Riders of dirt bikes and sport quads need a rear shock absorber that carries the back of the vehicle, soaks up jumps and keeps the wheel on rough ground. It bolts between the frame and the rising-rate linkage of the swingarm. Riders differ in weight and terrain, so they must be able to set the ride height, and the damping in each direction, with hand tools at the track. They must also be able to change the spring without opening the damper.

It works in mud, water, grit and chain oil, and heats up in long rides. The frame and linkage exist already, and so does the room around them.

The maker is a metalworking shop. Its dies and moulds open in two halves, and long furnace treatments and peening are sent out.

| Need | Target or limit |
|---|---|
| Volume | 20,000 a year |
| Bolt centres, fully extended | 415 mm |
| Mounts | one M10 bolt each; frame lugs 30 mm apart, linkage lug 30 mm wide |
| Room across the damper's axis | 150 x 150 mm |
| Stroke | at least 80 mm |
| Spring rate | 50 to 70 N/mm |
| Spring preload | from none to at least 12 mm |
| Damping at 1 m/s, middle setting | 1.5 to 3 kN in compression, 3.5 to 6.5 kN in rebound |
| Damping adjustment | at least 12 distinct steps each way |
| Stroke speed up to which the damping must not drop out | 3 m/s |
| Hardest landing | 12 kN along the damper, no lasting damage |
| Misalignment of the frame bolt | 2 degrees |
| Temperature | -20 °C at the start, 100 °C inside when hot |
| Mass, ready to fit | at most 5 kg |

---

**What 415 mm has to hold**

Bolt spacing and stroke fight each other: every millimetre of stroke is needed twice, once as bare rod and once as tube. I choose a single-tube damper with a 44 mm bore, a 16 mm rod and 90 mm of stroke, inside a coil spring.

The working ring between bore and rod is 1,319 mm². The upper rebound limit of 6.5 kN makes 6,500 / 1,319 = 4.9 MPa. With 1.1 MPa of gas behind it, I design for 6 MPa. That leaves out strokes faster than 1 m/s, and the rise in gas pressure when the rod is in and the oil hot. The peak must be worked out before release, and the neck's sum below repeated with it.

The entering rod displaces 201 mm² x 90 mm = 18.1 cm³ of oil. I want about four times that in gas, so that the pressure rises only gently. Gas behind a floating piston in the main tube loses. Even at an 80 mm stroke it needs 64 cm³, or 42 mm of tube before the floating piston itself, and the shorter stroke frees only 20 mm. A separate reservoir it is.

Laid beside the spring, a 68 mm reservoir with 3 mm of clearance makes the unit 43.5 + 43.5 + 3 + 68 = 158 mm across, over the limit of 150. So I lay it crosswise above the spring, at the head. The unit then takes about 131 x 135 mm, adjuster and seam included.

In the reservoir a nitrile bladder holds about 75 cm³ of nitrogen. A floating piston would need a finished bore along its whole travel. The bladder needs only 26 mm of bored mouth, where its bead seals round the cap; the rest stays as cast. Two cast ribs keep it off the oil port.

**The spring and how it comes off**

I use 11 mm wire, 87 mm outside, with 5.6 active coils: 79,000 x 11⁴ / (8 x 76³ x 5.6) = 59 N/mm. The worst case is 15 mm of preload and a landing that runs to 98 mm: 113 x 58.8 = 6.6 kN, or about 1,170 MPa with the curvature counted. Wire of 10 mm, coiled to the same rate, would pass 1,500 MPa. Even 11 mm needs a chrome-silicon grade of spring steel, shot peened and preset. At 90 mm of stroke and full preload the spring is still 150 mm long, against about 84 mm solid.

Two notched steel rings on the tube's M54 x 1.5 thread set the preload and jam together. The lower seat could be fixed to the clevis, but then a spring change would mean unscrewing the clevis and losing the rebound setting. Instead, the seat's 52 mm bore passes over the clevis, and a slotted steel collar carries it on the clevis's shoulders. With the rings backed off, the spring is 5 mm slack. Lifting the seat 4.5 mm frees the collar from its 2 mm register and the seat's 2.5 mm recess, and it slides out sideways. The same could happen in a jump if a rider left the rings backed off, and the landing would then find no spring under the vehicle. So an M5 screw through a lug under the seat reaches into a 6 mm hole in the clevis. It holds the seat down without the spring's help, and the collar with it. Its 0.5 mm of play in the hole leaves the spring's load on the collar. Seat and collar can still tip together on the clevis's edge, 6.5 mm outside the screw's tip. The far side then rises 50.5 x 0.5 / 6.5 = 3.9 mm, not far short of 4.5 mm. But on the screw's side the register catches the collar 10.7 mm or more from the axis, where the rise is at most 11.8 x 0.5 / 6.5 = 0.9 mm. The register is 2 mm high, so the collar cannot slide out. A 4 mm hex key takes the screw out for a spring change, and the manual must say that it goes back in.

**Valves**

The piston has separate ports for each direction, shut by spring-steel shims 0.15 mm thick: 18 for compression and 14 for rebound. Each stack bends over a small pivot shim until a 3 mm backing washer stops it. Slow oil goes round them, through a 2.5 mm jet in the rod's end, past a needle and out of a side port. A push rod inside the rod carries the needle, and a coned screw in the clevis moves it.

The displaced oil passes a second valve in the head on its way to the reservoir. Its needle and small shims resist compression, and a check washer lets the oil back freely. This valve also keeps up the pressure on the head side of the piston, so the rod side does not go empty in a fast hit.

Both click screws travel 3 mm on a 1 mm pitch. A ball drops into six grooves, which makes 18 clicks. Each screw stops on its own shoulder and on a snap ring, so no needle is forced into its hole.

**Pieces and how they are made**

The head joins neck, reservoir, adjuster housing and upper eye in one A356 gravity die casting, which saves sealed joints between them. It is drafted both ways from its parting, and the passages are drilled through openings that exist anyway. The slanted 5 mm passage starts on a spot face, because a drill would wander on the sloping wall. Round the tube's seal the neck is 3.5 mm thick: 6 x 25.5 / 3.5 = 44 MPa.

The tube is S355, turned and honed, with its bore masked from the zinc. Its end bears on the head over a ring of 45 to 48 mm: 12,000 / 219 = 55 MPa. Clevis and seat are forged in 6061. The clevis arms are 6.5 mm thick under the spot faces, so the bolt presses on them with 12,000 / (2 x 10 x 6.5) = 92 MPa. Head, clevis and seat all need T6 treatment, which is sent out.

The rod is 42CrMo4, hardened, ground and chromed. Piston, valve plate and preload ring are sintered, since their ports and notches lie along the pressing direction. Shims, washers, collar and lock ring are blanked from strip. The rod guard is moulded polypropylene; slots at its foot make tongues that snap into the seat and let water out.

I buy the spherical bearing, guide bush, rod seal, wipers, O-rings, balls, nuts, the seat's M5 screw, the click screws' snap rings and the charging valve.

**Ends of the stroke**

A foam bump stop meets the end cap at 75 mm, and I expect a hard landing to crush it to about 98 mm. The steel cup behind it would touch at 100 mm, with the rod's end still 6 mm from the head. Outward, a backing washer lands on a rubber ring in the seal head.

**Assembly**

1. Press the bearing into the eye, and add its snap ring, seals and spacers.
2. Run the rings onto the tube and screw it into the head. Fit bladder and cap.
3. Build piston and shims on the rod, peen its end over nut and jet, and add the push rod.
4. Slide in rod and seal head. Fit snap ring, end cap, bump stop, cup and lock nut.
5. Fill under vacuum through the compression valve's bore, which opens to both tube and reservoir, then screw the valve in.
6. With the rebound screw fully in, turn the clevis onto the rod until the needle just shuts, and lock it. This takes up the length tolerances.
7. Charge with nitrogen, then fit spring, guard, seat and collar, and last the seat's screw.

**Check against the brief**

- Volume: the processes suit 20,000 a year.
- Mounts: met, 415 mm, 10.2 mm holes and 30 mm widths. The top-out rubber gives a little when the unit hangs free at high preload; to be measured.
- Room: met, about 131 x 135 mm.
- Stroke: met, 90 mm.
- Spring rate: met, 59 N/mm.
- Preload: met, from 5 mm slack to 15 mm. No stop ends the winding on, so the manual must give the limit.
- Damping: to be tested. My estimates are 2.1 to 2.6 kN and 4.3 to 5.6 kN, depending on how the stacks are reckoned.
- Steps: met, 18 clicks each way. Up to four of them, near shut and full open, change little, which still leaves more than 12.
- Stroke speed: to be tested; I expect no voids in the oil up to 3.5 m/s at the worst setting.
- 12 kN: to be tested. The sums above give 44 and 55 MPa in A356-T6, which yields near 180 MPa, and 92 MPa in 6061-T6, which yields near 240 MPa. At 6 MPa of oil pressure they hold, but a press test must confirm them, the foam's crush included.
- Misalignment: the mount allows 4 degrees. At 2 degrees the spacer moves 12.5 x tan 2° = 0.44 mm under the dust lips, which is more than the 0.4 mm of squeeze that the rod wiper has. So I order the dust lips with 0.8 mm, which leaves 0.36 mm there, at the cost of some friction. Sealing there is to be tested.
- Temperature: to be tested. The piston band's joint leaves 2.2 mm for growth.
- Mud, water, grit and chain oil: to be tested, with wiper, dust seals and guard in place.
- Hand tools: met. A hook spanner turns the notched rings, a screwdriver the slotted click screws, and the hex key frees the seat.
- Mass: about 4.1 kg with oil by estimate; to be weighed.

Two weak spots remain. The spring depends wholly on good peening and presetting, and its fatigue life at 1,170 MPa is still to be reckoned. The shims may see 1,300 to 1,400 MPa when they reach their backing washer, so their life needs a long run on the dynamometer. First that stress must be set against the strip's fatigue limit; if it is too high, the pivot shims must become thinner and the damping be reckoned again.

design.py (build123d, millimetres) builds the pieces and their assembly, and ends with product, the parts list, where each made piece names the folder of its shop programs. Its other words: bodies: what moves as one, the first standing still; joins: how the copies of a body hold; joints: a tree, each at 0 in the pose drawn; after: joints that move first; holds_by: the pair that keeps a setting, or hand, or load; flexible: thin and springy; stops: copies that meet at the end of a range; followers: pushed along until they touch; springs: their two ends; order: each copy with the way it comes from, and how far; show: about six seconds of the product at work; stands: false if it is held, hung or bolted down; part_of: the larger machine; yearly: how many are made in a year; spec: the ratings, loads, sizes and flows of such a product; turn: leaves its place by turning; aside: pushed off its place meanwhile. Part 1 of 2:

FILE: design.py
"""Rear coil-over shock absorber with a crosswise reservoir. Stations (_X) run along the damper from the clevis bolt."""
import math
from functools import cache
from itertools import accumulate

from build123d import *


TUBE_D, BOLT_HOLE = 50, 10.2  # each mount takes one close-fitting M10 pivot bolt
BORE, ROD_D, STROKE = 44, 16, 90
RUN, SLIP, LOOSE = 0.05, 0.1, 0.2  # running, sealed and loose play
TIGHT, JET_TIGHT, BEARING_TIGHT = 0.08, 0.025, 0.025  # interference of the end cap, of the jet, and in and round the bearing
SQUEEZE, GLAND = 0.2, 1.35  # O-ring grooves: the share of the cord that is squeezed, and their width in cords
CLIP_WIRE, CLIP_GAP = 1.6, 5  # round wire snap rings, and their gap in wires
RELIEF_L, LEAD, SEAL_LEAD, LEAD_ANGLE = 2.5, 0.4, 0.6, 30  # behind a thread; chamfer at the mouth of a bore, and where an O-ring enters

# Clevis
CLEVIS_W, CLEVIS_T, CLEVIS_GAP, CLEVIS_DRAFT, CLEVIS_R = 45, 25, 30, 3, 2
TIP_X, CROTCH_X, CROTCH_FLAT, SLOPE_X, REBOUND_X, SHOULDER_X = -15.5, 30.5, 8, 40, 39.5, 55.5
PAD_X, PAD_STOCK, PAD_R, SPOT_D, SPOT_DEEP = 20, 1.1, 6, 21, 1  # the spot faces take M10 washers
REGISTER_L, REGISTER_W, REGISTER_H = 30, 22, 2  # the slotted collar drops over it
BOSS_D, BOSS_X, TAPPED_L, DRILLED_L, PUSH_HOLE = 21, 66, 19, 20.5, 5.5
END_D, END_PITCH, END_L, END_IN, END_TAPER = 14, 1, 28, 17.5, 3  # M14 x 1 on the rod, screwed in until the needle just shuts
LOCK_NUT_AF, LOCK_NUT_H = 21, 7  # thin nut M14 x 1 (ISO 8675)

# Spring, seat, collar and guard
SPRING = {"wire": 11, "outer": 87, "active_coils": 5.6, "free_length": 255, "fitted_length": 251}
SEAT_D, SEAT_T, SEAT_BEVEL, SPIGOT_D, SPIGOT_H = 80, 7, 1.5, 60, 28
PILOT_D, PILOT_H, PILOT_R = 63.5, 10, 0.8  # centres each end coil
SEAT_BORE, LEDGE_H, RECESS_H, COLLAR_D, COLLAR_T, COLLAR_R = 52, 12, 2.5, 56, 5, 2.5
GUARD_D, GUARD_L, GUARD_WALL, GUARD_DRAFT = 56.4, 120, 1.2, 0.5
SLOTS, SLOT_W, SLOT_L, SLOT_DRAFT = 4, 10, 27, 1
BARB, BARB_H = 0.5, 3
GATE_FLAT_R = GUARD_D / 2 - 0.3  # a flat across one barb sinks the gate, so that its vestige clears the seat
SEAT_X = SHOULDER_X + COLLAR_T - RECESS_H
SPRING_X = SEAT_X + SEAT_T

# Catch: a screw through a lug under the seat reaches into the clevis, and holds seat and collar down when the spring is slack
LUG_IN, LUG_OUT, LUG_W, LUG_L, CATCH_X, CATCH_Y = 29, 37, 12, 14, SHOULDER_X - 6, 36
CATCH_D, CATCH_PITCH, CATCH_L, CATCH_HEAD_D, CATCH_AF, CATCH_SPOT_D, CATCH_HOLE = 5, 0.8, 20, 8.5, 4, 9.5, 6  # M5 x 20 (ISO 4762)

# Body tube and preload rings
NECK_X, THREAD_D, THREAD_PITCH, SLEEVE_L = 333, 54, 1.5, 21
THREAD_X, SLEEVE_BORE, SLEEVE_BORE_L = 299, 56, 12  # the sleeve is bored out so that the guard can enter it
MOUTH_X, TAIL_D, TAIL_L, TAIL_SEAL_D, TAIL_SEAL_L, TAIL_CORD = 186, 50, 21.5, 51, 5.5, 2  # M50 x 1.5; its end bears on the head
RING_D, RING_T, NOTCHES, NOTCH_W, NOTCH_DEEP, NOTCH_R = 76, 4, 8, 13, 4, 1.5
RING_X = SPRING_X + SPRING["fitted_length"]
BACK_OFF, WIND_ON = NECK_X - RING_X - 2 * RING_T, 11  # from 5 slack to 15 of preload; winding on ends at the spring's rating, not at a stop

# Head: y runs along the reservoir, z toward it
NECK_D, BLEND, VALLEY_R, SEAM_H = 58, 3, 8, 0.3
DOME_X, DOME_R, ROOM_D, ROOM_X, ROOM_R, ROOM_DRAFT = 382, 20, 44, 376, 10, 2
TANK_X, TANK_Z, TANK_D, TANK_OPEN_D, TANK_SHUT_D, TANK_R = 369, 53, 68, 61, 60, 5
TANK_OPEN_Y, TANK_PART_Y, TANK_SHUT_Y = 19, -14, -77
TANK_BORE, TANK_BORE_L, TANK_CORE_D, TANK_FLOOR, TANK_CLIP, TANK_LEAD = 54, 26, 51.5, 5, 4, 0.8
BARREL_X, BARREL_Z, BARREL_D, BARREL_Y, HEAD_DRAFT = 351, 10, 31, -80, 1.1
EYE_X, EYE_D, EYE_W, WEB_T, WEB_H, WEB_DRAFT, PARTING_STEP_Z = 415, 38, 24, 14, 28, 3, 35
FEED_D, FEED_OFF, FEED_L, CROSS_D, CROSS_Z, CROSS_L, CROSS_TILT = 6, 8, 20, 5, 9, 34, 45  # oil drillings
CROSS_SPOT_D, CROSS_SPOT_L = 6, 21  # the slanted drilling starts on a spot face behind the plug's thread
RIB_D, RIB_L, RIB_R, RIB_AT, RIB_ANGLE = 10, 30, 3, 24.5, 18  # a rib each side of the reservoir's port keeps the bladder off it

# Upper mount: spherical plain bearing GE 15 (ISO 12240-1)
GE_BORE, GE_D, GE_W, GE_RING_W, GE_BALL, GE_STOP_D = 15, 26, 12, 9, 22, 23.5
SPACER_D, EYE_SEAL_Y, WIPER_H, GE_SEAT = 18, 7.5, 4, GE_D - BEARING_TIGHT
WIPER_SQUEEZE, DUST_SQUEEZE = 0.4, 0.8  # at 2 degrees the spacer moves 0.44 under the dust lips

# Bump stop and its cup
CUP_D, CUP_T, CUP_H, CUP_R = 46, 2, 10, 4
BUMP_D, BUMP_BASE, BUMP_WAIST, BUMP_TIP, BUMP_L, BUMP_R, BUMP_GRIP = 40, 17, 31, 25, 33, 3.5, 0.4
CUP_X, CUP_HOLE = BOSS_X + LOCK_NUT_H, END_D + LOOSE

# End cap and seal head
END_CAP_T, END_CAP_L, END_CAP_HOLE, END_CAP_ROOM, PRY_D, PRY_AT, PRY_DEEP = 3, 9, 18, 30, 16, 30.5, 1.5
GLAND_X, GLAND_NOSE, GLAND_L, GLAND_RING_Z, GLAND_CORD = MOUTH_X + 7, 3, 33, 14, 2.5
BUSH_D, BUSH_L, LIP_D, LIP_L, SEAL_D, SEAL_H, SEAL_ROOM, SEAL_WASHER_T = 18, 15, 16.4, 1.5, 24, 5, 6, 1.5
RUBBER_D, RUBBER_HOLE, RUBBER_L, BEAD_D, BEAD_L, VENT_W, VENT_DEEP = 32, 20, 9, 33.5, 2, 4, 2.5
SEAL_Z = WIPER_H + BUSH_L + LIP_L
RUBBER_Z = SEAL_Z + SEAL_ROOM + SEAL_WASHER_T

# Piston and shim stacks
STACK_X = GLAND_X + RUBBER_Z + RUBBER_L
STUD_D, STUD_PITCH, NUT_AF, NUT_H = 12, 1.25, 18, 10.8  # nut M12 x 1.25 (ISO 8673)
PEEN_D, PEEN_BORE, PEEN_T = 13, 7, 0.8  # a lip on the rod's end is peened outward over the nut and inward over the jet
BACKING_D, BACKING_T, STACK_HOLE = 30, 3, 12.2
SHIM_T, PIVOTS = 0.15, {14: 0.7, 16: 0.5}  # each stack bends over a pivot (diameter: thickness) until the backing washer stops it; the smaller gives the lift for a hard hit
COMPRESSION_STACK, REBOUND_STACK = (min(PIVOTS), 26, 26, 30, 30, 34, 34, *[38] * 12), (*[34] * 10, 30, 30, 26, 26, max(PIVOTS))  # about 2.6 and 5.6 kN at 1 m/s
SHIM_THICK = {d: PIVOTS.get(d, SHIM_T) for d in sorted({*COMPRESSION_STACK, *REBOUND_STACK})}
PISTON_D, PISTON_L, PISTON_LAND, PISTON_HUB, PORTS, LAND_DRAFT = 43.5, 16, 1.5, 18, 4, 10
COMPRESSION_PORT, REBOUND_PORT = (7.5, 13.5, 10), (5.5, 13, 8)  # diameter, pitch radius, width of its land
BAND_T, BAND_W, BAND_CORD, BAND_GAP, BAND_STEP = 1.2, 9, 2, 6, 12  # its stepped joint, in degrees, leaves room to grow when hot
BAND_BORE, BAND_TONGUE = BORE - RUN - 2 * BAND_T, (BAND_W - LOOSE) / 2
PISTON_X = STACK_X + BACKING_T + sum(map(SHIM_THICK.get, COMPRESSION_STACK))
NUT_X = PISTON_X + PISTON_L + sum(map(SHIM_THICK.get, REBOUND_STACK)) + BACKING_T
ROD_END_X = NUT_X + NUT_H
ROD_BORE, ROD_SEAT, ROD_SEAT_L, BLEED_D, SIDE_PORT_D = 4.8, 5, 20, 5.8, 3

# Click screws: both have the same head, O-ring and detent, and stop on the head's shoulder and a DIN 7993 B12 ring
CLICK_D, CLICK_L, CLICK_SLOT, CLICK_SLOT_DEEP, CLICK_RING_Z, SMALL_CORD, CLICK_SQUEEZE, CLICK_WIRE = 12, 5.5, 1.2, 1.5, 3.4, 1.5, 0.15, 1
DETENT_D, DETENT_L, DETENT_Z, FUNNEL_D, BALL_D, POCKET_D, POCKET_DEEP = 9, 7, 10.5, 11.2, 3, 3.1, 7.75  # the funnel presses the ball in as the screw enters
VEES, VEE_D = 6, 11  # square-cornered grooves in the bore, into which the ball clicks
SCREW_D, SCREW_PITCH, SCREW_L, TRAVEL = 8, 1, 9, 1.5  # M8 x 1; the travel each way from the middle click
CLICK_FLOOR, CLICK_CLIP_Z = CLICK_L + TRAVEL, -TRAVEL - CLICK_WIRE / 2
BALL_R = VEE_D / 2 - BALL_D / math.sqrt(2)
POCKET_R = (DETENT_D - SLIP) / 2 - POCKET_DEEP
DETENT_SPRING = {"wire": 0.55, "outer": 2.9, "active_coils": 5, "free_length": 6.25, "fitted_length": BALL_R - BALL_D / 2 - POCKET_R}

# Rebound adjuster: z runs inward from the screw's slotted end
AXIS_Z, CONE_Z, CONE_ANGLE, WAIST_D, SCREW_TAPPED, SCREW_DRILLED = 18.3, 14.7, 30, 4, 35.5, 38
NOSE_TIP, PUSH_HEAD_D, PUSH_HEAD_L, PUSH_ROD_D, PUSH_RING_Z, PUSH_CORD = 2, ROD_SEAT - RUN, 22, 4.6, 15, 1  # the nose's cone lies on the screw's along a line
NEEDLE_D, NEEDLE_TIP, NEEDLE_ANGLE, LAND_L, OVERLAP = 3.5, 1.2, 15, 1.2, 0.1  # a land slides into the hole to shut it, so that no needle is forced
JET_D, JET_L, JET_HOLE, JET_FLANGE_D, JET_FLANGE_T = 6, 8, 2.5, 8, 1
WEDGE, TAPER = math.tan(math.radians(CONE_ANGLE)), 2 * math.tan(math.radians(NEEDLE_ANGLE))
COLLAR_Z = AXIS_Z + TRAVEL + ROD_SEAT / 2 + 0.5
POINT_L = (JET_HOLE - RUN - NEEDLE_TIP) / TAPER
SHUT = POINT_L + OVERLAP
PUSH_ROD_X = REBOUND_X + (DETENT_D - SLIP) / 2 - (AXIS_Z - NOSE_TIP / 2 - CONE_Z) * WEDGE
PUSH_ROD_L = ROD_END_X - JET_L - TRAVEL * WEDGE + SHUT - PUSH_ROD_X

# Compression adjuster: z runs inward from the housing's face
FLANGE_D, FLANGE_T, STEP_D, STEP_H, PLUG_AF, PLUG_H = 30, 2, 24, 5, 19, 11
PLUG_SEAL_D, PLUG_SEAL_L, PLUG_CORD, PLUG_D, PLUG_PITCH, PLUG_L, PLUG_TAPPED = 27, 5, 2, 26, 1, 15, 17  # M26 x 1
STEM_D, STEM_L, STEM_PORT_D, STEM_PORT_Z, STEM_PIVOT_D, STEM_PIVOT_L, PLUG_CLIP_Z = 18, 31, 3, 21, 10, 0.4, -9  # the stem's shoulder stops the shims' lift
VALVE_BORE, VALVE_BORE_Z, VALVE_FLOOR_Z = 24, 31, 51
PLATE_L, PLATE_LAND, PLATE_HUB, PLATE_HOLE, PLATE_PORT = 8, 1, 11, 8.2, (3, 8, 5)
DISC_D, DISC_T, DISCS, CHECK_T, CHECK_LIFT, GUIDE_D, CHECK_STOP_D = 21, 0.1, 5, 0.4, 1, 11, 12
CHECK_SPRING = {"wire": 0.7, "outer": 13.8, "active_coils": 3, "free_length": 7.4, "fitted_length": 6.4}
HOLLOW_TIP_Z, HOLLOW_AF, HOLLOW_HEAD_T, SHANK_L = 23, 14, 3, 13
HOLLOW_THREAD_Z, STEM_THREAD_Z = STEM_L - 0.8, STEM_L - 1.5  # the threads end short of the shims, which centre on the plain shank
NEEDLE_Z = PLUG_CLIP_Z - CLICK_CLIP_Z
PLATE_Z = STEM_L + DISCS * DISC_T
CHECK_Z = PLATE_Z + PLATE_L

# Reservoir: z runs inward from the cap's outer face
CAP_NOSE, CAP_RIM, CAP_GROOVE_L, CAP_L, CAP_GROOVE_D, CAP_LIP_D, CAP_DISH_D, CAP_DISH = 2, 6, 6, 17, 46, 47.5, 38, 9
BLADDER_WALL, BLADDER_L, BLADDER_END_D, BLADDER_R, BLADDER_BEAD = 1.5, 61, 47, 22, 4.8  # its dome ends at the reservoir's port
GAS_AF, GAS_HEX_H, GAS_COVER_D, GAS_H = 12, 5, 10, 16  # M8 x 1 below, 8V1 under the cover

HEAD_ROLL, CLEVIS_ROLL, SPRING_ROLL, GUARD_ROLL, RING_ROLL, LOCK_ROLL = 28, 22, 176, 57, 8, 22

ON_BASE = (Align.CENTER, Align.CENTER, Align.MIN)


def across(x, y, z, way=1):
    """A plane square to y that looks along way * y."""
    return Plane((x, y, z), x_dir=(1, 0, 0), z_dir=(0, way, 0))


def along(x):
    """A plane square to the damper's axis."""
    return Plane((x, 0, 0), x_dir=(0, 1, 0), z_dir=(1, 0, 0))


def steps(z, *lengths, lead=(0.3, 0.3)):
    """(diameter, z) corners of steps (diameter, up to z) that start at z, with a chamfer at each end (negative in a bore)."""
    corners = []
    for d, to in lengths:
        corners += [(d, z), (d, to)]
        z = to
    (d0, z0), (d1, z1) = corners[0], corners[-1]
    first, last = [(d0 - 2 * lead[0], z0), (d0, z0 + abs(lead[0]))], [(d1, z1 - abs(lead[1])), (d1 - 2 * lead[1], z1)]
    return list(dict.fromkeys(first + corners[1:-1] + last))


def led_in(bore):
    """The corners of a bore, with a lead-in for an O-ring at its start."""
    (d, z), *rest = bore
    return [(d + 2 * SEAL_LEAD, z), (d, z + SEAL_LEAD / math.tan(math.radians(LEAD_ANGLE))), *rest]


def gland(bore, cord, z, squeeze=SQUEEZE):
    """The groove, centred on z, for an O-ring that seals in this bore."""
    return bore, bore - 2 * (1 - squeeze) * cord, z - GLAND * cord / 2, z + GLAND * cord / 2


def clip_groove(bore, z, wire=CLIP_WIRE):
    return bore, bore + wire, z - wire / 2, z + wire / 2 + SLIP


def relief(d, pitch, z):
    return d, d - 1.4 * pitch, z, z + RELIEF_L


def needle(d, tip):
    """From a shank down to the land, and on to the point at z = tip."""
    land, z = JET_HOLE - RUN, tip - POINT_L
    return [(d, z - LAND_L - (d - land) / TAPER), (land, z - LAND_L), (land, z), (NEEDLE_TIP, tip)]


def turned(outside, inside=(), grooves=()):
    """A round body about z. Outside and inside are (diameter, z), rising in z; a groove is (mouth diameter, root diameter, from z, to z)."""
    inside = inside or [(0, outside[0][1]), (0, outside[-1][1])]
    with BuildPart() as body:
        with BuildSketch(Plane.XZ):
            Polygon(*dict.fromkeys((d / 2, z) for d, z in [*outside, *inside[::-1]]), align=None)
            for mouth, root, z0, z1 in grooves:
                with Locations(((mouth + root) / 4, (z0 + z1) / 2)):
                    Rectangle(abs(mouth - root) / 2, z1 - z0, mode=Mode.SUBTRACT)
        revolve(axis=Axis.Z)
    return body.part


def flat_ring(d, hole, thickness):
    with BuildPart() as ring:
        Cylinder(d / 2, thickness, align=ON_BASE)
        Hole(hole / 2)
    return ring.part


def hexagon(af, z0, z1):
    with BuildPart() as bar:
        with BuildSketch(Plane.XY.offset(z0)):
            RegularPolygon(af / 2, 6, major_radius=False)
        extrude(amount=z1 - z0)
    return bar.part


def click_bore(z, floor, end):
    """From its mouth at z to the floor that stops a click screw's head, and through the funnel to the end of the detent's bore."""
    return led_in([(CLICK_D, z), (CLICK_D, floor), (FUNNEL_D, floor), (DETENT_D, floor + (FUNNEL_D - DETENT_D) / 2), (DETENT_D, end)])


def vee_outline():
    half = math.pi / VEES
    radii = VEE_D / 2, VEE_D / 2 / (math.cos(half) + math.sin(half))
    return [(radii[k % 2] * math.cos(k * half), radii[k % 2] * math.sin(k * half)) for k in range(2 * VEES)]


def vees(z):
    with BuildPart() as grooves:
        with BuildSketch(Plane.XY.offset(z)):
            Polygon(*vee_outline(), align=None)
        extrude(amount=DETENT_L)
    return grooves.part


def cored(d, depth, draft, radius):
    """A drafted hollow with a round floor."""
    with BuildPart() as core:
        Cone(d / 2, d / 2 - depth * math.tan(math.radians(draft)), depth, align=ON_BASE)
        fillet(core.edges().sort_by(Axis.Z)[-1], radius)
    return core.part


# Head
BARREL, TANK_MOUTH, EYE = across(BARREL_X, BARREL_Y, BARREL_Z), across(TANK_X, TANK_OPEN_Y, TANK_Z, -1), across(EYE_X, 0, 0)
TOWARD_TANK = Vector(TANK_X - BARREL_X, 0, TANK_Z - BARREL_Z).normalized()
CROSS = Plane(BARREL.offset(CROSS_Z).origin, z_dir=TOWARD_TANK * math.tan(math.radians(CROSS_TILT)) + BARREL.z_dir)
SOCKET = steps(0, (TAIL_SEAL_D, TAIL_SEAL_L), (TAIL_D, TAIL_L), lead=(-0.5, 0))
SOCKET_RELIEF = (TAIL_D, TAIL_D + 0.4, TAIL_L - RELIEF_L - 0.5, TAIL_L)
TANK_GROOVE, EYE_GROOVE = clip_groove(TANK_BORE, TANK_CLIP), clip_groove(GE_D, (GE_RING_W + CLIP_WIRE) / 2)
VALVE_SEAT = (led_in(steps(0, (PLUG_SEAL_D, PLUG_SEAL_L), (PLUG_D, PLUG_TAPPED), (PLUG_D - PLUG_PITCH, VALVE_BORE_Z), lead=(0, 0)))
              + steps(VALVE_BORE_Z, (VALVE_BORE, VALVE_FLOOR_Z), lead=(-LEAD, 0)))


def valley(y, tank_d):
    """The section at y of the blend between the adjuster housing and the reservoir."""
    barrel, tank = Vector(BARREL_X, BARREL_Z), Vector(TANK_X, TANK_Z)
    near = BARREL_D / 2 + (y - BARREL_Y) * math.tan(math.radians(HEAD_DRAFT)) + VALLEY_R - SLIP
    far, span = tank_d / 2 + VALLEY_R - SLIP, (tank - barrel).length
    angle = math.degrees(math.acos((near**2 + span**2 - far**2) / (2 * near * span)))
    left, right = (barrel + (tank - barrel).rotate(Axis.Z, a) * near / span for a in (angle, -angle))
    with BuildSketch(Plane.XZ.offset(-y)) as blend:
        Polygon(barrel, right, tank, left, align=None)
        with Locations(left, right):
            Circle(VALLEY_R, mode=Mode.SUBTRACT)
    return blend.sketch


def seams():
    """The ridge that the die's parting leaves round the reservoir and along the neck."""
    with BuildPart() as ridge:
        add(across(TANK_X, TANK_PART_Y, TANK_Z) * turned([(TANK_D - 2, -2), (TANK_D + 2 * SEAM_H, 0), (TANK_D - 2, 2)]))
        split(bisect_by=Plane.XY.offset(PARTING_STEP_Z + 1))
        with BuildSketch(along(NECK_X)):
            Polygon((-2, NECK_D / 2 - 1), (2, NECK_D / 2 - 1), (0, NECK_D / 2 + SEAM_H), align=None)
        extrude(amount=BARREL_X - NECK_X)
    return ridge.part

@cache
def head_outside():
    stepped_d = TANK_D + (TANK_D - TANK_SHUT_D) * TANK_PART_Y / (TANK_SHUT_Y - TANK_PART_Y)
    with BuildPart() as tank:  # drafted both ways from the parting line, which steps to y = 0 on the neck's side
        with Locations(across(TANK_X, TANK_SHUT_Y, TANK_Z)):
            Cone(TANK_SHUT_D / 2, stepped_d / 2, -TANK_SHUT_Y, align=ON_BASE)
        fillet(tank.edges().sort_by(Axis.Y)[0], TANK_R)
        with Locations((TANK_X, TANK_PART_Y, PARTING_STEP_Z)):
            Box(2 * TANK_D, TANK_D, TANK_D, align=(Align.CENTER, Align.MIN, Align.MIN), mode=Mode.SUBTRACT)
        with Locations(TANK_MOUTH):
            Cone(TANK_OPEN_D / 2, TANK_D / 2, TANK_OPEN_Y - TANK_PART_Y, align=ON_BASE)
    with BuildPart() as lug:
        with BuildSketch(Plane.XZ) as web:
            Polygon((TANK_X, -WEB_H / 2 - 5), (EYE_X, -WEB_H / 2), (EYE_X, WEB_H / 2), (EYE_X - EYE_D / 2, WEB_H / 2 + 3), (TANK_X + TANK_D / 4, PARTING_STEP_Z), (TANK_X, PARTING_STEP_Z), align=None)
            fillet(web.vertices().sort_by_distance((EYE_X - EYE_D / 2, WEB_H / 2))[0], VALLEY_R)
        extrude(amount=WEB_T / 2, taper=WEB_DRAFT, both=True)
        with BuildSketch(EYE):
            Circle(EYE_D / 2)
        extrude(amount=EYE_W / 2, taper=WEB_DRAFT, both=True)
        fillet(lug.edges().filter_by(GeomType.CIRCLE).filter_by(lambda e: abs(e.center().Y) > WEB_T / 2 - SLIP and abs(e.center().Z) < WEB_H / 4), BLEND / 2)
    with BuildPart() as head:
        with BuildSketch(along(NECK_X - 2 * BLEND)):
            Circle(NECK_D / 2)
        extrude(amount=DOME_X - NECK_X + 2 * BLEND)
        fillet(head.edges().sort_by(Axis.X)[-1], DOME_R)
        with BuildSketch(BARREL):
            Circle(BARREL_D / 2)
        extrude(amount=-BARREL_Y - BLEND, taper=-HEAD_DRAFT)
        fillet(head.edges().filter_by(GeomType.BSPLINE), BLEND)
        split(bisect_by=along(NECK_X))
        add(lug.part)
        fillet(head.edges(Select.NEW), BLEND / 2)
        add(tank.part)
        loft([valley(TANK_SHUT_Y + TANK_R, TANK_SHUT_D), valley(0, stepped_d)])
        add(seams())
    return head.part


def head_cores():
    """The hollows of the neck and the reservoir, which stay as cast behind their seats"""
    with BuildPart() as tank:
        add(TANK_MOUTH * cored(TANK_CORE_D, TANK_OPEN_Y - TANK_SHUT_Y - TANK_FLOOR, HEAD_DRAFT, TANK_R))
        for angle in (RIB_ANGLE, -RIB_ANGLE):
            foot = Vector(TANK_X, TANK_SHUT_Y + TANK_FLOOR - 1, TANK_Z) - TOWARD_TANK.rotate(Axis.Y, angle) * RIB_AT
            add(across(*foot) * cored(RIB_D, RIB_L, WEB_DRAFT, RIB_R), mode=Mode.SUBTRACT)
    return along(NECK_X) * cored(ROOM_D, ROOM_X - NECK_X, ROOM_DRAFT, ROOM_R), tank.part

def make_head():
    with BuildPart() as head:
        add(head_outside())
        add(head_cores(), mode=Mode.SUBTRACT)
        add(along(NECK_X) * turned(SOCKET), mode=Mode.SUBTRACT)
        add(TANK_MOUTH * turned(steps(0, (TANK_BORE, TANK_BORE_L), lead=(-TANK_LEAD, 0))), mode=Mode.SUBTRACT)
        add(BARREL * turned(VALVE_SEAT), mode=Mode.SUBTRACT)
        add(EYE * turned(steps(-EYE_W / 2, (GE_SEAT, -EYE_SEAL_Y), (GE_STOP_D, -GE_RING_W / 2), (GE_SEAT, EYE_W / 2), lead=(-LEAD, -LEAD))), mode=Mode.SUBTRACT)
        for plane, (_, root, z0, z1) in ((along(NECK_X), SOCKET_RELIEF), (TANK_MOUTH, TANK_GROOVE), (EYE, EYE_GROOVE)):
            with Locations(plane.offset(z0)):
                Cylinder(root / 2, z1 - z0, align=ON_BASE, mode=Mode.SUBTRACT)
        with Locations(BARREL.location * Pos(FEED_OFF, 0, VALVE_FLOOR_Z)):
            Cylinder(FEED_D / 2, FEED_L, align=ON_BASE, mode=Mode.SUBTRACT)
        with Locations(CROSS):
            Cylinder(CROSS_SPOT_D / 2, CROSS_SPOT_L, align=ON_BASE, mode=Mode.SUBTRACT)
            Cylinder(CROSS_D / 2, CROSS_L, align=ON_BASE, mode=Mode.SUBTRACT)
    return head.part


# Body tube: z from its mouth
SHOULDER_Z, TUBE_L = NECK_X - LOOSE - MOUTH_X, NECK_X + TAIL_L - MOUTH_X
TUBE_CLIP = GLAND_X + GLAND_NOSE - CLIP_WIRE / 2 - MOUTH_X
TAIL_RING_Z = SHOULDER_Z + 1 + GLAND * TAIL_CORD / 2
TUBE_GROOVE = clip_groove(BORE, TUBE_CLIP)
GROOVE_LEAD = led_in([(BORE, TUBE_GROOVE[3])])  # eases the seal head's O-ring out of the snap ring's groove
TUBE = ([(TUBE_D - 1, 0), (TUBE_D, 0.5), (TUBE_D, THREAD_X - MOUTH_X - 2), (THREAD_D, THREAD_X - MOUTH_X)]
        + steps(SHOULDER_Z, (THREAD_D, SHOULDER_Z), (TAIL_SEAL_D - SLIP, SHOULDER_Z + TAIL_SEAL_L - 0.5), (TAIL_D, TUBE_L), lead=(0, 1)),
        [(BORE + 1.5, 0), (BORE, 2), (BORE, TUBE_GROOVE[3]), *GROOVE_LEAD, (BORE, TUBE_L - 0.5), (BORE + 1, TUBE_L)],
        [TUBE_GROOVE, gland(TAIL_SEAL_D, TAIL_CORD, TAIL_RING_Z), relief(TAIL_D, THREAD_PITCH, SHOULDER_Z + TAIL_SEAL_L - 0.5)])


def make_body_tube():
    return turned(*TUBE)


def ring_outline():
    with BuildSketch() as outline:
        Circle(RING_D / 2)
        with PolarLocations(RING_D / 2, NOTCHES):
            Rectangle(2 * NOTCH_DEEP, NOTCH_W, mode=Mode.SUBTRACT)
        fillet(outline.vertices(), NOTCH_R)
    return outline.sketch


def make_lock_ring():
    with BuildPart() as ring:
        extrude(ring_outline(), RING_T)
        Hole(THREAD_D / 2)
    return ring.part


SLEEVE = steps(-SLEEVE_L, (SLEEVE_BORE, SLEEVE_BORE_L - SLEEVE_L), (THREAD_D, RING_T), lead=(0, 0))


def make_preload_ring(bore=SLEEVE):
    """The pilot at the root of its sleeve centres the spring."""
    with BuildPart() as ring:
        extrude(ring_outline(), RING_T)
        add(turned(steps(-SLEEVE_L, (SPIGOT_D, -PILOT_H), (PILOT_D, 0), lead=(0, 0))))
        fillet(ring.edges(Select.LAST).filter_by(GeomType.CIRCLE).sort_by(Axis.Z)[-1], PILOT_R)
        add(turned(bore), mode=Mode.SUBTRACT)
    return ring.part


def make_spring(spring=SPRING):
    """The room that a coil spring takes as fitted."""
    return flat_ring(spring["outer"], spring["outer"] - 2 * spring["wire"], spring["fitted_length"])


# Spring seat: z from its underside
SEAT = (steps(0, (SEAT_D, SEAT_T), (PILOT_D, SEAT_T + PILOT_H), lead=(SEAT_BEVEL, (PILOT_D - SPIGOT_D) / 2)) + steps(SEAT_T + PILOT_H, (SPIGOT_D, SPIGOT_H), lead=(0, 0.5))[1:],
        steps(0, (COLLAR_D + 2 * LOOSE, RECESS_H), (SEAT_BORE, LEDGE_H), (GUARD_D + SLIP, SPIGOT_H), lead=(-0.3, -0.5)),
        [(GUARD_D, GUARD_D + 2 * BARB + LOOSE, LEDGE_H, LEDGE_H + BARB_H + 0.3)])
SEAT_CATCH = Plane((CATCH_Y, 0, CATCH_X - SEAT_X), x_dir=(0, 1, 0), z_dir=(-1, 0, 0))


def make_spring_seat():
    with BuildPart() as seat:
        add(turned(*SEAT))
        fillet(seat.edges().filter_by(GeomType.CIRCLE).filter_by_position(Axis.Z, SEAT_T - SLIP, SEAT_T + SLIP).sort_by(SortBy.RADIUS)[0], PILOT_R)
        with BuildSketch(Plane((0, 0, 0), x_dir=(1, 0, 0), z_dir=(0, 0, -1))), Locations(((LUG_IN + LUG_OUT) / 2, 0)):
            RectangleRounded(LUG_OUT - LUG_IN, LUG_W, CLEVIS_R)
        extrude(amount=LUG_L, taper=CLEVIS_DRAFT)
        with Locations(SEAT_CATCH):  # the tapped hole, and the spot face for the screw's head
            Cylinder(CATCH_D / 2, LUG_OUT - LUG_IN, align=ON_BASE, mode=Mode.SUBTRACT)
            Cylinder(CATCH_SPOT_D / 2, LUG_OUT - LUG_IN, align=(Align.CENTER, Align.CENTER, Align.MAX), mode=Mode.SUBTRACT)
    return seat.part


def collar_outline():
    """Its slot passes the clevis's boss, but not the register."""
    with BuildSketch() as outline:
        Circle(COLLAR_D / 2)
        SlotOverall(REGISTER_L + 2 * LOOSE, REGISTER_W + 2 * LOOSE, mode=Mode.SUBTRACT)
        Rectangle(BOSS_D + 2 * LOOSE, COLLAR_D, align=(Align.CENTER, Align.MAX), mode=Mode.SUBTRACT)
        fillet(outline.vertices().filter_by(lambda v: v.Y < -1), COLLAR_R)
    return outline.sketch


def make_slotted_collar():
    with BuildPart() as collar:
        extrude(collar_outline(), COLLAR_T)
    return collar.part


GUARD_TOP_D = GUARD_D - 2 * (GUARD_L - BARB_H) * math.tan(math.radians(GUARD_DRAFT))
GUARD = ([(GUARD_D - 0.4, 0), (GUARD_D + 2 * BARB, BARB_H), (GUARD_D, BARB_H), (GUARD_TOP_D, GUARD_L)],
         [(GUARD_D - 2 * GUARD_WALL, 0), (GUARD_TOP_D - 2 * GUARD_WALL, GUARD_L)])


def make_rod_guard():
    """Four slots part its foot into tongues that snap into the seat, and let water out."""
    with BuildPart() as guard:
        add(turned(*GUARD))
        for k in range(SLOTS // 2):
            with BuildSketch(Plane.YZ.rotated((0, 0, (k + 0.5) * 360 / SLOTS))) as slot:
                flare = SLOT_L * math.tan(math.radians(SLOT_DRAFT))
                Trapezoid(SLOT_W + 2 * flare, SLOT_L, 90 - SLOT_DRAFT, align=(Align.CENTER, Align.MIN))
                fillet(slot.vertices().group_by(Axis.Y)[-1], SLOT_W / 2 - SLIP)
            extrude(amount=GUARD_D, both=True, mode=Mode.SUBTRACT)
        with Locations((GATE_FLAT_R, 0, 0)):
            Box(GUARD_WALL, GUARD_D, BARB_H, align=(Align.MIN, Align.CENTER, Align.MIN), mode=Mode.SUBTRACT)
    return guard.part


# Clevis: x along the damper, y along its bolt
REBOUND = Plane((REBOUND_X, -AXIS_Z, 0), x_dir=(0, 0, 1), z_dir=(0, 1, 0))
REBOUND_SEAT = click_bore(AXIS_Z - CLEVIS_W / 2, CLICK_FLOOR, COLLAR_Z) + steps(COLLAR_Z, (SCREW_D, SCREW_TAPPED), (SCREW_D - SCREW_PITCH, SCREW_DRILLED), lead=(0, 0))
REBOUND_GROOVE = clip_groove(CLICK_D, CLICK_CLIP_Z, CLICK_WIRE)
CATCH = across(CATCH_X, CATCH_Y, 0, -1)


def fork():
    """The forged fork, which is drafted both ways from z = 0 and longer than the clevis."""
    slope = math.tan(math.radians(CLEVIS_DRAFT))
    with BuildPart() as body:
        with BuildSketch(), Locations((TIP_X - CLEVIS_R, 0)):
            Rectangle(SEAT_X - TIP_X + 2 * CLEVIS_R, CLEVIS_W, align=(Align.MIN, Align.CENTER))
        extrude(amount=CLEVIS_T, taper=CLEVIS_DRAFT, both=True)
        with BuildSketch(Plane.XZ):
            SlotCenterPoint((SEAT_X, 0), (TIP_X + CLEVIS_T / 2, 0), CLEVIS_T)
        extrude(amount=CLEVIS_W, both=True, mode=Mode.INTERSECT)
        fillet(body.edges().filter_by(lambda e: abs(e.center().Y) > CLEVIS_GAP / 2 and abs(e.center().Z) > 1 and e.center().X < SEAT_X), CLEVIS_R / 2)
        for z in (-CLEVIS_T / 2, -CROTCH_FLAT / 2, 0, CROTCH_FLAT / 2, CLEVIS_T / 2):
            with BuildSketch(Plane.XY.offset(z)), Locations((SLOPE_X if abs(z) > CROTCH_FLAT else CROTCH_X + abs(z) * slope, 0)):
                RectangleRounded(2 * SLOPE_X, CLEVIS_GAP - 2 * PAD_STOCK + 2 * abs(z) * slope, CLEVIS_R, align=(Align.MAX, Align.CENTER))
        loft(ruled=True, mode=Mode.SUBTRACT)
    return body.part


def make_clevis():
    with BuildPart() as clevis:
        add(fork())
        split(bisect_by=along(SHOULDER_X), keep=Keep.BOTTOM)
        with BuildSketch(along(SHOULDER_X)):
            SlotOverall(REGISTER_L, REGISTER_W)
        extrude(amount=REGISTER_H)
        with BuildSketch(along(SHOULDER_X)):
            Circle(BOSS_D / 2)
        extrude(amount=BOSS_X - SHOULDER_X)
        with BuildSketch(), Locations((PAD_X, 0)):
            RectangleRounded(2 * SLOPE_X, CLEVIS_GAP, PAD_R, align=(Align.MAX, Align.CENTER))
        extrude(amount=CLEVIS_T, both=True, mode=Mode.SUBTRACT)
        with Locations(*(across(0, side * CLEVIS_W / 2, 0, side) for side in (1, -1))):
            CounterBoreHole(BOLT_HOLE / 2, SPOT_D / 2, SPOT_DEEP, CLEVIS_W / 2)
        with Locations(CATCH):
            Cylinder(CATCH_HOLE / 2, CATCH_L + 1, align=ON_BASE, mode=Mode.SUBTRACT)
        with Locations(along(BOSS_X)):  # the rod's thread and the push rod's way
            for d, depth in ((END_D, TAPPED_L), (END_D - END_PITCH, DRILLED_L), (PUSH_HOLE, BOSS_X - REBOUND_X)):
                Cylinder(d / 2, 2 * depth, mode=Mode.SUBTRACT)
        add([REBOUND * turned(REBOUND_SEAT), REBOUND * vees(CLICK_FLOOR)], mode=Mode.SUBTRACT)
        _, root, z0, z1 = REBOUND_GROOVE
        with Locations(REBOUND.offset(z0)):
            Cylinder(root / 2, z1 - z0, align=ON_BASE, mode=Mode.SUBTRACT)
    return clevis.part


ROD_START = BOSS_X - END_IN
ROD_L, STACK_Z = ROD_END_X - ROD_START, STACK_X - ROD_START
SIDE_PORT_Z, NUT_THREAD_Z, STUD_END_D = STACK_Z - 3.5, NUT_X - BACKING_T - ROD_START, STUD_D - 1.6
SINK_D, SINK_Z = JET_FLANGE_D + LOOSE, ROD_L - JET_FLANGE_T  # the jet's flange lies sunk under the lip
ROD = (steps(0, (END_D, END_L), lead=(0.8, 0)) + steps(END_L + END_TAPER, (ROD_D - RUN, STACK_Z), lead=(0, 0.2)) + steps(STACK_Z, (STUD_D, ROD_L), lead=(0, (STUD_D - STUD_END_D) / 2)),
       steps(0, (ROD_SEAT, ROD_SEAT_L), (ROD_BORE, SIDE_PORT_Z - SIDE_PORT_D), (BLEED_D, ROD_L - JET_L - 2), (JET_D, SINK_Z), lead=(-0.5, -0.2)) + [(SINK_D, SINK_Z), (SINK_D, ROD_L)])


def make_rod(lip=(PEEN_D, PEEN_BORE, PEEN_T)):
    with BuildPart() as rod:
        add(turned(*ROD))
        add(Pos(0, 0, ROD_L) * flat_ring(*lip))
        with Locations(Plane.YZ.shift_origin((0, 0, SIDE_PORT_Z))):
            Cylinder(SIDE_PORT_D / 2, ROD_D, align=ON_BASE, mode=Mode.SUBTRACT)
    return rod.part


PUSH_ROD = ([(NOSE_TIP, 0), (PUSH_HEAD_D, (PUSH_HEAD_D - NOSE_TIP) / 2 * WEDGE), (PUSH_HEAD_D, PUSH_HEAD_L), (PUSH_ROD_D, PUSH_HEAD_L), *needle(PUSH_ROD_D, PUSH_ROD_L)],
            [], [gland(ROD_SEAT, PUSH_CORD, PUSH_RING_Z)])
JET = (steps(0, (JET_D + JET_TIGHT, JET_L - JET_FLANGE_T), (JET_FLANGE_D, JET_L), lead=(0.4, 0)), steps(0, (JET_HOLE, JET_L), lead=(0, 0)))


def make_push_rod():
    return turned(*PUSH_ROD)


def make_jet():
    return turned(*JET)


# Click screws: z from the slotted end
CLICK_HEAD = [(CLICK_D - SLIP - 0.4, 0), (CLICK_D - SLIP, 0.2), (CLICK_D - SLIP, CLICK_L), (DETENT_D - SLIP, CLICK_L)]
CLICK_GLAND = gland(CLICK_D, SMALL_CORD, CLICK_RING_Z, CLICK_SQUEEZE)
WAIST_Z, NEEDLE_SCREW_L = CONE_Z + (DETENT_D - SLIP - WAIST_D) / 2 / WEDGE, HOLLOW_TIP_Z - TRAVEL + SHUT - NEEDLE_Z
REBOUND_SCREW = (CLICK_HEAD + [(DETENT_D - SLIP, CONE_Z), (WAIST_D, WAIST_Z), (WAIST_D, COLLAR_Z)] + steps(COLLAR_Z, (SCREW_D, COLLAR_Z + SCREW_L), lead=(0, 0.6)), [], [CLICK_GLAND])
THREAD_END = SHANK_L + RELIEF_L + SCREW_L

COMPRESSION_NEEDLE = (CLICK_HEAD + steps(CLICK_L, (DETENT_D - SLIP, SHANK_L), (SCREW_D, THREAD_END), lead=(0, 0.6))
                      + [(NEEDLE_D, THREAD_END), *needle(NEEDLE_D, NEEDLE_SCREW_L)], [], [CLICK_GLAND, relief(SCREW_D, SCREW_PITCH, SHANK_L)])
POCKET = Plane((POCKET_R, 0, DETENT_Z), x_dir=(0, 1, 0), z_dir=(1, 0, 0))


def click_screw(shape):
    with BuildPart() as screw:
        add(turned(*shape))
        Box(CLICK_SLOT, CLICK_D, CLICK_SLOT_DEEP, align=ON_BASE, mode=Mode.SUBTRACT)
        with Locations(POCKET):
            Cylinder(POCKET_D / 2, DETENT_D, align=ON_BASE, mode=Mode.SUBTRACT)
    return screw.part


def make_rebound_screw():
    return click_screw(REBOUND_SCREW)


def make_compression_needle():
    return click_screw(COMPRESSION_NEEDLE)


# Compression valve
PLUG_RING_Z, PLUG_HEX_D, DETENT_START = 0.8 + GLAND * PLUG_CORD / 2, PLUG_AF + 2.5, NEEDLE_Z + CLICK_FLOOR
DETENT_END = DETENT_START + DETENT_L + 1.5
PLUG = (steps(-PLUG_H, (PLUG_HEX_D, -STEP_H), (STEP_D, -FLANGE_T), (FLANGE_D, 0), (PLUG_SEAL_D - SLIP, PLUG_SEAL_L - 0.5), (PLUG_D, PLUG_L), lead=(1, 0.6)) + steps(PLUG_L, (STEM_D, STEM_L - STEM_PIVOT_L), (STEM_PIVOT_D, STEM_L), lead=(0, 0)),
        click_bore(-PLUG_H, DETENT_START, DETENT_END) + steps(DETENT_END, (SCREW_D, STEM_THREAD_Z), (SCREW_D + SLIP, STEM_L), lead=(0, 0)),
        [gland(PLUG_SEAL_D, PLUG_CORD, PLUG_RING_Z), relief(PLUG_D, PLUG_PITCH, PLUG_SEAL_L - 0.5), clip_groove(CLICK_D, PLUG_CLIP_Z, CLICK_WIRE)])


def make_adjuster_plug():
    with BuildPart() as plug:
        add(turned(*PLUG))
        with BuildSketch(Plane.XY.offset(-PLUG_H)):
            Circle(STEP_D / 2)
            RegularPolygon(PLUG_AF / 2, 6, major_radius=False, mode=Mode.SUBTRACT)
        extrude(amount=PLUG_H - STEP_H, mode=Mode.SUBTRACT)
        add(vees(DETENT_START), mode=Mode.SUBTRACT)
        with Locations(Plane.YZ.shift_origin((0, 0, STEM_PORT_Z))):
            Hole(STEM_PORT_D / 2)
    return plug.part


HOLLOW_HEAD_Z = CHECK_Z + CHECK_T + CHECK_SPRING["fitted_length"]
HOLLOW_END_Z = HOLLOW_HEAD_Z + HOLLOW_HEAD_T
HOLLOW_BOLT = (steps(HOLLOW_TIP_Z, (SCREW_D, CHECK_Z), (GUIDE_D, CHECK_Z + CHECK_T + CHECK_LIFT), (CHECK_STOP_D, HOLLOW_HEAD_Z), (HOLLOW_AF + 3, HOLLOW_END_Z), lead=(0.6, 0)),
               steps(HOLLOW_TIP_Z, (JET_HOLE, HOLLOW_END_Z), lead=(0, 0)))


def make_hollow_bolt():
    with BuildPart() as bolt:
        add(turned(*HOLLOW_BOLT))
        add(hexagon(HOLLOW_AF, HOLLOW_TIP_Z, HOLLOW_END_Z), mode=Mode.INTERSECT)
    return bolt.part

def ported(d, length, land, hub, hole, lower, upper):
    """A disc with two sets of ports. Each set has raised lands on one face, where shims shut it, and lies open on the other."""
    with BuildPart() as disc:
        with Locations((0, 0, land)):
            Cylinder(d / 2, length - 2 * land, align=ON_BASE)
        for (port, radius, width), z, way, start in ((lower, land, -1, 0), (upper, length - land, 1, 180 / PORTS)):
            grow = land * math.tan(math.radians(LAND_DRAFT))
            with Locations(Plane((0, 0, z), x_dir=(1, 0, 0), z_dir=(0, 0, way))):
                Cone(hub / 2 + grow, hub / 2, land, align=ON_BASE)
            for k in range(PORTS // 2):
                with BuildSketch(Plane.XY.offset(z)):
                    SlotCenterToCenter(2 * radius, width + 2 * grow, rotation=start + k * 360 / PORTS)
                extrude(amount=land, dir=(0, 0, way), taper=LAND_DRAFT)
        for (port, radius, _), start in ((lower, 0), (upper, 180 / PORTS)):
            with PolarLocations(radius, PORTS, start):
                Hole(port / 2)
        Hole(hole / 2)
    return disc.part


PISTON = (PISTON_D, PISTON_L, PISTON_LAND, PISTON_HUB, STACK_HOLE, COMPRESSION_PORT, REBOUND_PORT)
PISTON_GROOVES = [(PISTON_D, BAND_BORE - SLIP, (PISTON_L - BAND_W) / 2 - SLIP, (PISTON_L + BAND_W) / 2 + SLIP), gland(BAND_BORE, BAND_CORD, PISTON_L / 2)]
PLATE = (VALVE_BORE - LOOSE, PLATE_L, PLATE_LAND, PLATE_HUB, PLATE_HOLE, PLATE_PORT, PLATE_PORT)
PLATE_GROOVES = [gland(VALVE_BORE, SMALL_CORD, PLATE_L / 2)]


def grooved(blank, grooves):
    with BuildPart() as piece:
        add(blank)
        for mouth, root, z0, z1 in grooves:
            add(Pos(0, 0, z0) * flat_ring(mouth + 1, root, z1 - z0), mode=Mode.SUBTRACT)
    return piece.part


def make_piston():
    return grooved(ported(*PISTON), PISTON_GROOVES)


def make_valve_plate():
    return grooved(ported(*PLATE), PLATE_GROOVES)


def make_piston_band():
    with BuildPart() as band:
        for start, arc, z, width in ((0, BAND_STEP, BAND_W - BAND_TONGUE, BAND_TONGUE), (BAND_STEP, 360 - BAND_GAP - BAND_STEP, 0, BAND_W), (-BAND_GAP, BAND_STEP, 0, BAND_TONGUE)):
            with BuildSketch(Plane.XZ.rotated((0, 0, start))), Locations((BAND_BORE / 2, z)):
                Rectangle(BAND_T, width, align=Align.MIN)
            revolve(axis=Axis.Z, revolution_arc=arc)
    return band.part


# Stamped rings: outside, hole, thickness
WASHERS = {**{f"Shim {d}": (d, STACK_HOLE, t) for d, t in SHIM_THICK.items()},
           "Backing washer": (BACKING_D, STACK_HOLE, BACKING_T), "Seal washer": (RUBBER_D - LOOSE, LIP_D + LOOSE, SEAL_WASHER_T),
           "Valve shim": (DISC_D, PLATE_HOLE, DISC_T), "Check washer": (DISC_D, GUIDE_D + LOOSE, CHECK_T)}


@cache
def make_washer(name):
    return flat_ring(*WASHERS[name])


# Seal head and caps: z inward from the outer face; spacers: z outward from the bearing's middle
SEAL_HEAD = (steps(0, (BORE - CLIP_WIRE - LOOSE, GLAND_NOSE), (BORE - SLIP, GLAND_L), lead=(0.3, 1)),
             steps(0, (SEAL_D, WIPER_H), (BUSH_D, SEAL_Z - LIP_L), (LIP_D, SEAL_Z), (SEAL_D, SEAL_Z + SEAL_ROOM), (RUBBER_D, GLAND_L), lead=(-0.4, -0.8)),
             [gland(BORE, GLAND_CORD, GLAND_RING_Z), (RUBBER_D, BEAD_D + LOOSE, RUBBER_Z, RUBBER_Z + BEAD_L)])
END_CAP = (steps(0, (TUBE_D, END_CAP_T), (BORE + TIGHT, END_CAP_L), lead=(0.8, 0.5)), steps(0, (END_CAP_HOLE, END_CAP_T + 1), (END_CAP_ROOM, END_CAP_L), lead=(-0.5, -0.3)))
RESERVOIR_CAP = (steps(0, (TANK_BORE - CLIP_WIRE - LOOSE, CAP_NOSE), (TANK_BORE - SLIP, CAP_RIM), (CAP_LIP_D, CAP_L), lead=(0.3, 1)),
                 steps(0, (CAP_DISH_D, CAP_DISH), (SCREW_D, CAP_L), lead=(-0.5, 0)), [(CAP_LIP_D, CAP_GROOVE_D, CAP_RIM, CAP_RIM + CAP_GROOVE_L)])
SPACER = (steps(SLIP, (GE_BORE + BEARING_TIGHT, GE_W / 2), (SPACER_D, CLEVIS_GAP / 2), lead=(0.4, 0.3)), steps(SLIP, (BOLT_HOLE, CLEVIS_GAP / 2), lead=(0, -0.3)))


def make_seal_head():
    return turned(*SEAL_HEAD)


def make_end_cap():
    """A blade in two notches under its flange pries it off the tube."""
    with BuildPart() as cap:
        add(turned(*END_CAP))
        with Locations((0, 0, END_CAP_T - PRY_DEEP)), PolarLocations(PRY_AT, 2):
            Cylinder(PRY_D / 2, END_CAP_L, align=ON_BASE, mode=Mode.SUBTRACT)
    return cap.part


def make_reservoir_cap():
    return turned(*RESERVOIR_CAP)


def make_spacer():
    return turned(*SPACER)


def cup_form(d, z, radius, top=CUP_H):
    with BuildPart() as form:
        with Locations((0, 0, z)):
            Cylinder(d / 2, top - z, align=ON_BASE)
        fillet(form.edges().sort_by(Axis.Z)[0], radius)
    return form.part


def make_bump_cup():
    with BuildPart() as cup:
        add(cup_form(CUP_D, 0, CUP_R + CUP_T))
        add(cup_form(CUP_D - 2 * CUP_T, CUP_T, CUP_R), mode=Mode.SUBTRACT)
        Hole(CUP_HOLE / 2)
    return cup.part


def make_bump_stop():
    with BuildPart() as stop:
        with BuildSketch(Plane.XZ) as side:
            Polygon((ROD_D / 2 + BUMP_GRIP, 0), (BUMP_D / 2, 0), (BUMP_D / 2 - 1, BUMP_BASE), (BUMP_WAIST / 2, BUMP_BASE + 5), (BUMP_TIP / 2, BUMP_L), (ROD_D / 2 - BUMP_GRIP, BUMP_L), align=None)
            fillet(side.vertices().filter_by(lambda v: v.X > ROD_D / 2 + 1), BUMP_R)
        revolve(axis=Axis.Z)
    return stop.part


def make_top_out_rubber():
    with BuildPart() as rubber:
        add(turned(steps(0, (BEAD_D, BEAD_L), (RUBBER_D - LOOSE, RUBBER_L), lead=(0.6, 1)), [(RUBBER_HOLE, 0), (RUBBER_HOLE - 0.4, RUBBER_L)]))
        with Locations((0, 0, RUBBER_L)), PolarLocations(0, 2, angular_range=180):
            Box(BEAD_D, VENT_W, 2 * VENT_DEEP, mode=Mode.SUBTRACT)
    return rubber.part


def bladder_form(wall):
    """The bladder's outside, or with wall its inside; z from the middle of its bead."""
    d = CAP_LIP_D + 2 * BLADDER_WALL
    with BuildPart() as form:
        with BuildSketch(Plane.XZ) as side:
            Polygon((0, 0), (d / 2 - wall, 0), (d / 2 - wall, CAP_L / 2), (BLADDER_END_D / 2 - wall, BLADDER_L - wall), (0, BLADDER_L - wall), align=None)
            fillet(side.vertices().sort_by_distance((d, BLADDER_L))[0], BLADDER_R - wall)
        revolve(axis=Axis.Z)
    return form.part


def make_bladder():
    with BuildPart() as bladder:
        add(bladder_form(0))
        add(bladder_form(BLADDER_WALL), mode=Mode.SUBTRACT)
        Torus((TANK_BORE + CAP_GROOVE_D) / 4, BLADDER_BEAD / 2)
    return bladder.part


# Snap rings and bought parts
O_RINGS = {"Tube O-ring": (47, TAIL_CORD), "Seal head O-ring": (39.5, GLAND_CORD), "Piston O-ring": (38, BAND_CORD), "Plug O-ring": (23.5, PLUG_CORD),
           "Plate O-ring": (21.5, SMALL_CORD), "Screw O-ring": (9, SMALL_CORD), "Push rod O-ring": (3.3, PUSH_CORD)}


def make_o_ring(name):
    bore, cord = O_RINGS[name]
    with BuildPart() as ring:
        Torus((bore + cord) / 2, cord / 2)
    return ring.part


def clip_angle(bore, wire=CLIP_WIRE):
    return 360 - round(math.degrees(2 * CLIP_GAP * wire / bore))


def make_snap_ring(bore, wire=CLIP_WIRE):
    with BuildPart() as ring:
        Torus(bore / 2, wire / 2, major_angle=clip_angle(bore, wire))
    return ring.part


def make_wiper(shaft, d, squeeze=WIPER_SQUEEZE):
    """A lip in a steel case; the lip points to -z."""
    return turned([(shaft + 1.5, -1), (shaft + 4, 0), (d, 0), (d, WIPER_H)], [(shaft - 2 * squeeze, -1), (shaft - 2 * squeeze, -0.2), (shaft + 2, 1.5), (shaft + 2, WIPER_H)])


def make_rod_seal():
    """A U-cup whose lips open to +z."""
    m, lip = (ROD_D + SEAL_D) / 2, 0.8 * SEAL_H
    return turned([(SEAL_D - 0.4, 0), (SEAL_D - 0.4, SEAL_H / 2), (SEAL_D + 0.6, lip), (SEAL_D - 1, SEAL_H), (m + 1.6, SEAL_H), (m, SEAL_H / 2)],
                  [(ROD_D + 0.4, 0), (ROD_D + 0.4, SEAL_H / 2), (ROD_D - 0.6, lip), (ROD_D + 1, SEAL_H), (m - 1.6, SEAL_H)])


def make_bearing_ring():
    with BuildPart() as ring:
        Cylinder(GE_D / 2, GE_RING_W)
        Sphere((GE_BALL + RUN) / 2, mode=Mode.SUBTRACT)
    return ring.part


def make_bearing_ball():
    with BuildPart() as ball:
        Sphere(GE_BALL / 2)
        Cylinder(GE_D / 2, GE_W, mode=Mode.INTERSECT)
        Hole(GE_BORE / 2)
    return ball.part


def make_nut(d, af, height):
    with BuildPart() as nut:
        add(hexagon(af, 0, height))
        add(turned(steps(0, (7 * af / 6, height), lead=(af / 12, af / 12)), [(d, 0), (d, height)]), mode=Mode.INTERSECT)
    return nut.part


def make_catch_screw():
    """z inward from under its head."""
    with BuildPart() as screw:
        add(turned(steps(-CATCH_D, (CATCH_HEAD_D, 0), (CATCH_D, CATCH_L), lead=(0.4, 0.6))))
        add(hexagon(CATCH_AF, -CATCH_D, -CATCH_D / 2), mode=Mode.SUBTRACT)
    return screw.part


def make_gas_valve():
    with BuildPart() as valve:
        add(turned(steps(-GAS_H, (GAS_COVER_D, 0), (SCREW_D, CAP_L - CAP_DISH), lead=(1, 0.5))))
        add(hexagon(GAS_AF, -GAS_HEX_H, 0))
    return valve.part


# Places
AXIS = Pos(0, 0, SPRING["outer"] / 2)
HEAD, CLEVIS = AXIS * Rot(HEAD_ROLL, 0, 0), AXIS * Rot(CLEVIS_ROLL, 0, 0)
VALVE, MOUNT, SCREW = HEAD * BARREL.location, HEAD * EYE.location, CLEVIS * REBOUND.location
NEEDLE, TANK = VALVE * Pos(0, 0, NEEDLE_Z), HEAD * TANK_MOUTH.location
CAP = TANK * Pos(0, 0, TANK_CLIP + CLIP_WIRE / 2 - CAP_NOSE)
STACK = [shim for x, sizes in ((STACK_X + BACKING_T, COMPRESSION_STACK), (PISTON_X + PISTON_L, REBOUND_STACK)) for shim in zip(accumulate(map(SHIM_THICK.get, sizes), initial=x), sizes)]


def on_axis(x, roll=CLEVIS_ROLL):
    return AXIS * Rot(roll, 0, 0) * along(x).location


def up(z):
    return Pos(0, 0, z)


def shims(size):
    return [on_axis(x) * make_washer(f"Shim {d}") for x, d in STACK if d == size]
